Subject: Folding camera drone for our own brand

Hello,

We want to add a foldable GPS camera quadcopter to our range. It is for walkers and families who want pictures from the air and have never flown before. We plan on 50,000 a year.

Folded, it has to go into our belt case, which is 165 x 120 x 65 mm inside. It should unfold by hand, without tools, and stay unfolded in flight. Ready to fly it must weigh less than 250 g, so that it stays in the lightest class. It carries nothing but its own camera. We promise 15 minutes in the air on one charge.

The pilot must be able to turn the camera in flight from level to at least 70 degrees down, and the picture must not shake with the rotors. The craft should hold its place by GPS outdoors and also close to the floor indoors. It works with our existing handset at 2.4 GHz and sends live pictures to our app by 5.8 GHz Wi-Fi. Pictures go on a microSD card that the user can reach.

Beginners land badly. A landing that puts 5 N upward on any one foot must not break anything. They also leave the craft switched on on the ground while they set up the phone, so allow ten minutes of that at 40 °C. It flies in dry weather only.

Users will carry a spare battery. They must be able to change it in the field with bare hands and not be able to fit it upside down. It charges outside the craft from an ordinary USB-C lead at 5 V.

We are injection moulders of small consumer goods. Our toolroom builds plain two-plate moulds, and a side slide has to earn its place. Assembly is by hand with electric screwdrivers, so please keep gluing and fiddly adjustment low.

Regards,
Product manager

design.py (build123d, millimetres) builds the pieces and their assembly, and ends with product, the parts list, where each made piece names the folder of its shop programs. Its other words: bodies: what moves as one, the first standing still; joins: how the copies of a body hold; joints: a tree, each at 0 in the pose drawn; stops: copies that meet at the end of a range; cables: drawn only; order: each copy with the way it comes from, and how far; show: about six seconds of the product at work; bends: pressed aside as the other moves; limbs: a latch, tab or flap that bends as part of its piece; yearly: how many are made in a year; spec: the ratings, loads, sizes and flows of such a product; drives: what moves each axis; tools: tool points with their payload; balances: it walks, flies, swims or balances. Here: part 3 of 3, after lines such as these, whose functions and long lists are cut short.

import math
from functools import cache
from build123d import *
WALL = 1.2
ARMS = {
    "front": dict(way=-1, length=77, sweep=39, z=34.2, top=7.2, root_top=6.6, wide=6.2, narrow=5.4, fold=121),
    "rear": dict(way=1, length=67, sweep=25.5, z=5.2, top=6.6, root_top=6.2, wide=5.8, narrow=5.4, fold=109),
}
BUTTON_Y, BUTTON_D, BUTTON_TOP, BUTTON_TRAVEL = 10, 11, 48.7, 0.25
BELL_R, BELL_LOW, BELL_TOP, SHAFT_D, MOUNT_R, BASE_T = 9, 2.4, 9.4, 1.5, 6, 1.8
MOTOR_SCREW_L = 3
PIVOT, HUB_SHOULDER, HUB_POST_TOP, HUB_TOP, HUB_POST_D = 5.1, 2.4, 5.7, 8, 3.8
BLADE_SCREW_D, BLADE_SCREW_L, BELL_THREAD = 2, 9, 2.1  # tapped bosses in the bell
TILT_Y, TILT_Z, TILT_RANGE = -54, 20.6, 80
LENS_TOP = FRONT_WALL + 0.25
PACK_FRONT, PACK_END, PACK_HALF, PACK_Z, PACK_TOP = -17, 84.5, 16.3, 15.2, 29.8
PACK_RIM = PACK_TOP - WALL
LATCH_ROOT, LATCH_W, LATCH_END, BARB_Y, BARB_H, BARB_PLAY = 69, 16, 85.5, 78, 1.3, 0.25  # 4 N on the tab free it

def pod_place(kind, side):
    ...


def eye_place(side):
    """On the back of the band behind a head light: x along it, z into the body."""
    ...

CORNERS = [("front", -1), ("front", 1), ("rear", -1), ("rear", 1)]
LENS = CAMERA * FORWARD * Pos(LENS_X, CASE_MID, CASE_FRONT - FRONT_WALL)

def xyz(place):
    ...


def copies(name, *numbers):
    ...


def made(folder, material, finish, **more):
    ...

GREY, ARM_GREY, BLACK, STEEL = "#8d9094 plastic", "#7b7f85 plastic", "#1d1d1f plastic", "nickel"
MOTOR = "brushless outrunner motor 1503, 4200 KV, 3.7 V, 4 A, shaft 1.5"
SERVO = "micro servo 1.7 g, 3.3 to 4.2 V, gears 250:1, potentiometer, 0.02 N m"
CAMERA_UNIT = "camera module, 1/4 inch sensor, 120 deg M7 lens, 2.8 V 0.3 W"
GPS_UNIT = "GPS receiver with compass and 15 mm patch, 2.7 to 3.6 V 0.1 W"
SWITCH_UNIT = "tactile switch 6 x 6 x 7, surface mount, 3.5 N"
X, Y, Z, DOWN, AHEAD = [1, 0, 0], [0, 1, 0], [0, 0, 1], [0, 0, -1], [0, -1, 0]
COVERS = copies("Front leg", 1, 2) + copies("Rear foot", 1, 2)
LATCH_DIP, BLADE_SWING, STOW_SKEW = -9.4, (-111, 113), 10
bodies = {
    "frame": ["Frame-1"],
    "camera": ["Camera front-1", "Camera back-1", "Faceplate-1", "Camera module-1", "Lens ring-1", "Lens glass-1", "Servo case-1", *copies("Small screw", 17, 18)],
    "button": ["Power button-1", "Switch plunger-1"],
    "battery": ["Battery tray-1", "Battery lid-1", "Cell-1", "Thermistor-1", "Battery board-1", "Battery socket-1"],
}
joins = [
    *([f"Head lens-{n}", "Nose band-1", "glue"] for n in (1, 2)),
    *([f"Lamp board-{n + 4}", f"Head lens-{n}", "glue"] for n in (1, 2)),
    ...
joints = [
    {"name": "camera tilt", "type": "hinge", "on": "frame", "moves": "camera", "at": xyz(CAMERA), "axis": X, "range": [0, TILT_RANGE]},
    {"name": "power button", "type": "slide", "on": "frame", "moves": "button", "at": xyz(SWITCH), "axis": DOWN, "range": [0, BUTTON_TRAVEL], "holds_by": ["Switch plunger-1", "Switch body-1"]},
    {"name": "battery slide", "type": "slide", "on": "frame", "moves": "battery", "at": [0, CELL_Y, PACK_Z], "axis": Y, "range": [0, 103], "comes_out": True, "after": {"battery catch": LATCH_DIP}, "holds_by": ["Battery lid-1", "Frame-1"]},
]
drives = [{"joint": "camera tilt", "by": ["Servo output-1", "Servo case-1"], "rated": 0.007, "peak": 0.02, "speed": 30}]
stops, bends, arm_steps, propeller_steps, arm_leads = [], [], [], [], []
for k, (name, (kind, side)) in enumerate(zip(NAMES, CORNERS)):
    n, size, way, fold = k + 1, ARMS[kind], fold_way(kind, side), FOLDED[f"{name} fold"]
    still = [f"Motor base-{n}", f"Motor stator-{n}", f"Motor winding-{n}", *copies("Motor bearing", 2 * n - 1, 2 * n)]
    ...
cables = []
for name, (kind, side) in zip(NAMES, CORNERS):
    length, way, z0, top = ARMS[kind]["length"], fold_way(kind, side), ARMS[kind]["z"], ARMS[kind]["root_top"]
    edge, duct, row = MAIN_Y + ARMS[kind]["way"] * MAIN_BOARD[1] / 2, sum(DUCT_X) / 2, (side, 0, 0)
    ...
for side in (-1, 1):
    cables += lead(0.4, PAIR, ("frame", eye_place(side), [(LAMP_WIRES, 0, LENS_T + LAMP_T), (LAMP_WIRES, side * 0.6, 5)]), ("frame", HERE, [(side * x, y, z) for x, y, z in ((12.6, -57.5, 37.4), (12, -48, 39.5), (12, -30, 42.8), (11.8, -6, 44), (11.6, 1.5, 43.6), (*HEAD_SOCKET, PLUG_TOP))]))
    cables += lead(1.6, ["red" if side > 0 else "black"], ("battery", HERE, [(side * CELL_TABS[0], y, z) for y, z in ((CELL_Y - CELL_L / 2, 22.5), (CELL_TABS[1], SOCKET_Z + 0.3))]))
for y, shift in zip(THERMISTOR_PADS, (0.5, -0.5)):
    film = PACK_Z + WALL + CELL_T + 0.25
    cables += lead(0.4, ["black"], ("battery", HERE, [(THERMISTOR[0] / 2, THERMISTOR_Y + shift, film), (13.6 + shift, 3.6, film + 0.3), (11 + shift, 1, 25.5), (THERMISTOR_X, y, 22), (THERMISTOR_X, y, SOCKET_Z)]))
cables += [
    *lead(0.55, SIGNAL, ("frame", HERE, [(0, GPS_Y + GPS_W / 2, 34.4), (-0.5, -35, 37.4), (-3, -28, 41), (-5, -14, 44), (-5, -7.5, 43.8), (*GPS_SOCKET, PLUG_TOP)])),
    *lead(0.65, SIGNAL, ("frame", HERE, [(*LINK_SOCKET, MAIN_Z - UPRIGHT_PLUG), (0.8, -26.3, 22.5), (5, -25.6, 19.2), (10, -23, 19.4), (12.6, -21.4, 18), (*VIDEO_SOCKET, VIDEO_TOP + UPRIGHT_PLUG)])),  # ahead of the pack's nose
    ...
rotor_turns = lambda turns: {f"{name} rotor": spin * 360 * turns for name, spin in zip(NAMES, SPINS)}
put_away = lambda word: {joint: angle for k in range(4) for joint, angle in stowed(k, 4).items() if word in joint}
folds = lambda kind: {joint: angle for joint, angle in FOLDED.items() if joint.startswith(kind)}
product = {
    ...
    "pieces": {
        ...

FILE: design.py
        "Blade B": made("blade_b", "PA6", "#2b2b2d plastic"),
        "Camera cradle": made("camera_cradle", "ABS", GREY),
        "Cradle lid": made("cradle_lid", "ABS", GREY),
        "Damper": made("damper", "silicone", "black rubber"),
        "Camera front": made("camera_front", "ABS", "#5c5f64 plastic"),
        "Camera back": made("camera_back", "ABS", "#5c5f64 plastic"),
        "Faceplate": made("faceplate", "acrylic", "#0e0e10 plastic"),
        "Battery tray": made("battery_tray", "PC-ABS V0", GREY),
        "Battery lid": made("battery_lid", "PC-ABS V0", GREY),
        "Main board": made("main_board", "FR4", "blue"),
        "Video board": made("video_board", "FR4", "green"),
        "Battery board": made("battery_board", "FR4", "green"),
        "Lamp board": made("lamp_board", "FR4", "white"),
        "GPS pad": made("gps_pad", "foam", "black foam"),
        "Barometer foam": made("barometer_foam", "foam", "black foam"),
        "Heat spreader": made("heat_spreader", "aluminium 1050-H14", "aluminium"),
        "Radio pad": {"bought": "thermal gap pad 12 x 12 x 1, 3 W/mK, 30 Shore 00, adhesive on one side", "material": "silicone", "finish": "#7fa6c9 rubber", "grams": 0.4},
        "Processor pad": {"bought": "thermal gap pad 10 x 10 x 4, 3 W/mK, 30 Shore 00, adhesive on one side", "material": "silicone", "finish": "#7fa6c9 rubber", "grams": 1.15},
        "Motor base": {"bought": MOTOR, "material": "aluminium", "finish": "black anodised", "grams": 0.5, "threads": [{"male": False, "d": 1.6, "pitch": 0.35, "from": xyz(Rot(0, 0, a) * Pos(MOUNT_R, 0, 0)), "to": xyz(Rot(0, 0, a) * Pos(MOUNT_R, 0, BASE_T))} for a in (0, 120, 240)]},
        "Motor stator": {"bought": MOTOR, "material": "silicon steel", "finish": "blackened steel", "grams": 1.7},
        "Motor winding": {"bought": MOTOR, "material": "enamelled copper", "finish": "copper", "grams": 1.4},
        "Motor bearing": {"bought": MOTOR, "material": "bearing steel", "finish": "stainless steel", "grams": 0.13},
        "Motor bell": {"bought": MOTOR, "material": "aluminium and steel", "finish": "aluminium", "grams": 1.8, "threads": [{"male": False, "d": BLADE_SCREW_D, "pitch": 0.4, "from": [x, 0, BELL_TOP], "to": [x, 0, BELL_TOP - BELL_THREAD]} for x in (-PIVOT, PIVOT)]},
        "Motor magnets": {"bought": MOTOR, "material": "NdFeB", "finish": STEEL, "grams": 1.0},
        "Motor shaft": {"bought": MOTOR, "material": "stainless steel", "finish": "stainless steel", "grams": 0.2},
        "Servo case": {"bought": SERVO, "material": "acetal", "finish": BLACK, "grams": 1.6},
        "Servo output": {"bought": SERVO, "material": "acetal", "finish": "white plastic", "grams": 0.1},
        "Camera module": {"bought": CAMERA_UNIT, "material": "LCP, FR4", "finish": BLACK, "grams": 0.9},
        "Lens ring": {"bought": CAMERA_UNIT, "material": "aluminium", "finish": "chrome", "grams": 0.05},
        "Lens glass": {"bought": CAMERA_UNIT, "material": "glass", "finish": "#4a5fa5 plastic", "grams": 0.05},
        "Flow camera": {"bought": "optical flow camera module, 2.8 V 0.1 W", "material": "LCP, FR4", "finish": BLACK, "grams": 0.6},
        "GPS module": {"bought": GPS_UNIT, "material": "FR4, tinplate", "finish": "tin", "grams": 1.3},
        "GPS patch": {"bought": GPS_UNIT, "material": "ceramic", "finish": "#c9a78a plastic", "grams": 3.8},
        "Antenna": {"bought": "sleeve dipole antenna 5.8 GHz on coaxial lead with U.FL plug", "material": "brass, heat-shrink tube", "finish": BLACK, "grams": 0.3},
        "Receiver antenna": {"bought": "quarter-wave wire antenna 2.4 GHz, 31 mm", "material": "copper wire, PVC", "finish": "white plastic", "grams": 0.05},
        "Cell": {"bought": "lithium polymer pouch cell 103073, 3.7 V, 2200 mAh, 15 C", "material": "foil pouch, lithium polymer", "finish": "silver foil", "grams": 43},
        "Thermistor": {"bought": "NTC thermistor 10 k, film type 103JT-025", "material": "polyester film", "finish": "#c98a2b plastic", "grams": 0.05},
        "Battery socket": {"bought": "blade battery connector, socket half, 2 poles, 20 A", "material": "PBT, phosphor bronze", "finish": BLACK, "grams": 0.7},
        "Battery plug": {"bought": "blade battery connector, plug half, 2 poles, 20 A", "material": "PBT, brass", "finish": BLACK, "grams": 1.1},
        "Switch body": {"bought": SWITCH_UNIT, "material": "PA6, steel", "finish": "tin", "grams": 0.2},
        "Switch plunger": {"bought": SWITCH_UNIT, "material": "PA6", "finish": BLACK, "grams": 0.05},
        "Motor screw": {"bought": "wafer-head screw M1.6 x 3, cross recess, with dry nylon locking patch", "material": "steel", "finish": "zinc steel", "grams": 0.1, "threads": [{"male": True, "d": 1.6, "pitch": 0.35, "from": [0, 0, 0], "to": [0, 0, -MOTOR_SCREW_L]}]},  # 0.04 N m: 14 MPa on the seat; a liquid locker would craze it
        "Small screw": {"bought": "TAPPING 1.4x4"},
        "Shell screw": {"bought": "TAPPING 1.7x6"},
        "Blade screw": {"bought": "wafer-head screw M2 x 9, cross recess, with locking patch", "material": "steel", "finish": "zinc steel", "grams": 0.27, "threads": [{"male": True, "d": BLADE_SCREW_D, "pitch": 0.4, "from": [0, 0, 0], "to": [0, 0, -BLADE_SCREW_L]}]},
    },
    "bodies": bodies,
    "joins": joins,
    "joints": joints,
    "stops": stops,
    "bends": bends,
    "limbs": [{"name": "battery catch", "of": "Battery lid-1", "box": [[-LATCH_W / 2 - 0.2, LATCH_ROOT + 0.5, PACK_RIM - 0.1], [LATCH_W / 2 + 0.2, LATCH_END + 0.5, PACK_TOP + BARB_H + 0.1]], "at": [0, LATCH_ROOT + 0.5, PACK_RIM + WALL / 2], "axis": X, "range": [LATCH_DIP, 0]}],
    "drives": drives,
    "tools": [{"on": "Lens glass-1", "at": xyz(LENS * Pos(0, 0, LENS_TOP)), "payload_kg": 0}],
    "balances": True,
    "cables": cables,
    "order": [
        *arm_steps,
        {"group": "main board", "steps": [{"put": ["Main board-1"]}, {"put": ["Battery plug-1"], "from": DOWN, "travel": 10}, {"put": ["Switch body-1", "Switch plunger-1"], "from": Z, "travel": 10}, {"put": ["Barometer foam-1", "Receiver antenna-1"], "from": Z, "travel": 12}]},
        {"group": "nose", "steps": [{"put": ["Nose band-1"]}, *({"put": [copy], "from": xyz(Plane(eye_place(side)).z_dir), "travel": 6} for side, n in ((-1, 1), (1, 2)) for copy in (f"Head lens-{n}", f"Lamp board-{n + 4}"))]},
        {"group": "camera", "steps": [
            {"put": ["Camera front-1"]},
            {"put": ["Camera module-1", "Lens ring-1", "Lens glass-1"], "from": Y, "travel": 20},
            {"put": ["Servo case-1", "Servo output-1"], "from": Y, "travel": 10},
            {"put": ["Camera back-1"], "from": Y, "travel": 10},
            {"put": copies("Small screw", 17, 18), "from": Y, "travel": 10},
            {"put": ["Faceplate-1"], "from": AHEAD, "travel": 5},
        ]},
        {"group": "cradle lid", "steps": [{"put": ["Cradle lid-1"]}, {"put": copies("Damper", 1, 2, 3, 4), "from": Z, "travel": 8}]},
        {"group": "cradle", "steps": [{"put": ["Camera cradle-1"]}, {"put": ["@camera"], "from": Z, "travel": 25}, {"put": ["@cradle lid"], "from": Z, "travel": 10}, {"put": copies("Small screw", 19, 20), "from": Z, "travel": 10}]},
        {"group": "belly", "steps": [
            {"put": ["Belly cover-1"]},
            {"put": ["Heat spreader-1"], "from": Z, "travel": 15},
            {"put": ["Radio pad-1", "Processor pad-1"], "from": Z, "travel": 15},
            {"put": ["Flow camera-1", "Antenna-2"], "from": Z, "travel": 15},
            {"put": ["Video board-1"], "from": Z, "travel": 15},
            {"put": copies("Small screw", 13, 14, 15, 16), "from": Z, "travel": 15},
            {"put": ["@rear left arm", "@rear right arm"], "from": Z, "travel": 15},
            {"put": copies("Detent spring", 3, 4), "from": Z, "travel": 15},  # its ends enter their seats, then its nose rides down the notch's ramp
        ]},
        {"group": "battery board", "steps": [{"put": ["Battery board-1"]}, {"put": ["Battery socket-1"], "from": Z, "travel": 8}]},
        {"group": "battery", "steps": [{"put": ["Battery tray-1"]}, {"put": ["@battery board"], "from": Z, "travel": 15}, {"put": ["Cell-1"], "from": Z, "travel": 15}, {"put": ["Thermistor-1"], "from": Z, "travel": 5}, {"put": ["Battery lid-1"], "from": Z, "travel": 15}]},
        {"put": ["Frame-1"]},
        {"put": ["@cradle"], "from": DOWN, "travel": 25},  # the four tails come up through the turrets, and are pulled from above
        {"put": ["GPS pad-1", "Antenna-1"], "from": Z, "travel": 15},
        {"put": ["@belly"], "from": DOWN, "travel": 25},  # camera, servo and antenna are plugged in first; the link lead goes up through the deck, the arms' leads through their ducts
        {"put": copies("Shell screw", 3, 4, 9, 10), "from": DOWN, "travel": 20},
        {"put": ["@front left arm", "@front right arm"], "from": Z, "travel": 12},
        {"put": copies("Detent spring", 1, 2), "from": Z, "travel": 12},

        {"put": ["@main board"], "from": Z, "travel": 25},  # the link lead is plugged in underneath first
        {"put": copies("Small screw", 9, 10, 11, 12), "from": Z, "travel": 15},
        {"put": ["GPS module-1", "GPS patch-1"], "from": Z, "travel": 15},
        {"put": ["@nose"], "from": Z, "travel": 15},
        {"put": ["Power button-1"], "from": Z, "travel": 12},
        {"put": ["Top shell-1"], "from": Z, "travel": 20},  # closes over all the main board's plugs
        {"put": copies("Shell screw", 1, 2, 5, 6, 7, 8), "from": DOWN, "travel": 40},
        *propeller_steps,
        {"put": ["@battery"], "from": Y, "travel": 103},
    ],
    "show": [
        {"move": {"power button": BUTTON_TRAVEL}, "seconds": 0.2},
        {"move": {"power button": 0}, "seconds": 0.2},
        {"move": rotor_turns(2) | {"camera tilt": TILT_RANGE}, "seconds": 1.4, "steady": True},
        {"move": put_away("rotor") | {"camera tilt": 0}, "seconds": 1.4, "steady": True},
        {"move": put_away("blade"), "seconds": 0.4},
        {"move": folds("rear"), "seconds": 0.6},
        {"move": folds("front"), "seconds": 0.6},
        {"move": dict.fromkeys(folds("front"), 0), "seconds": 0.6},
        {"move": dict.fromkeys(folds("rear"), 0), "seconds": 0.6},
        {"move": dict.fromkeys(put_away("blade"), 0), "seconds": 0.3},
    ],
    "spec": {
        "size": [None, None, 58],  # 302 x 280 with the blades pointing outward
        "grams": 206,
        "volts": 3.7,
        "watts": 27.2,
        "run_hours": 0.25,
        # A hard landing bends an arm until the belly touches: five times full thrust. The left arms mirror the right.
        "loads": [{"on": COVERS[k], "newtons": 5, "way": Z, "at": xyz(pod_place(kind, side) * Pos(12, 0, -ARMS[kind]["z"]))} for k, (kind, side) in enumerate(CORNERS) if side > 0],
    },
}
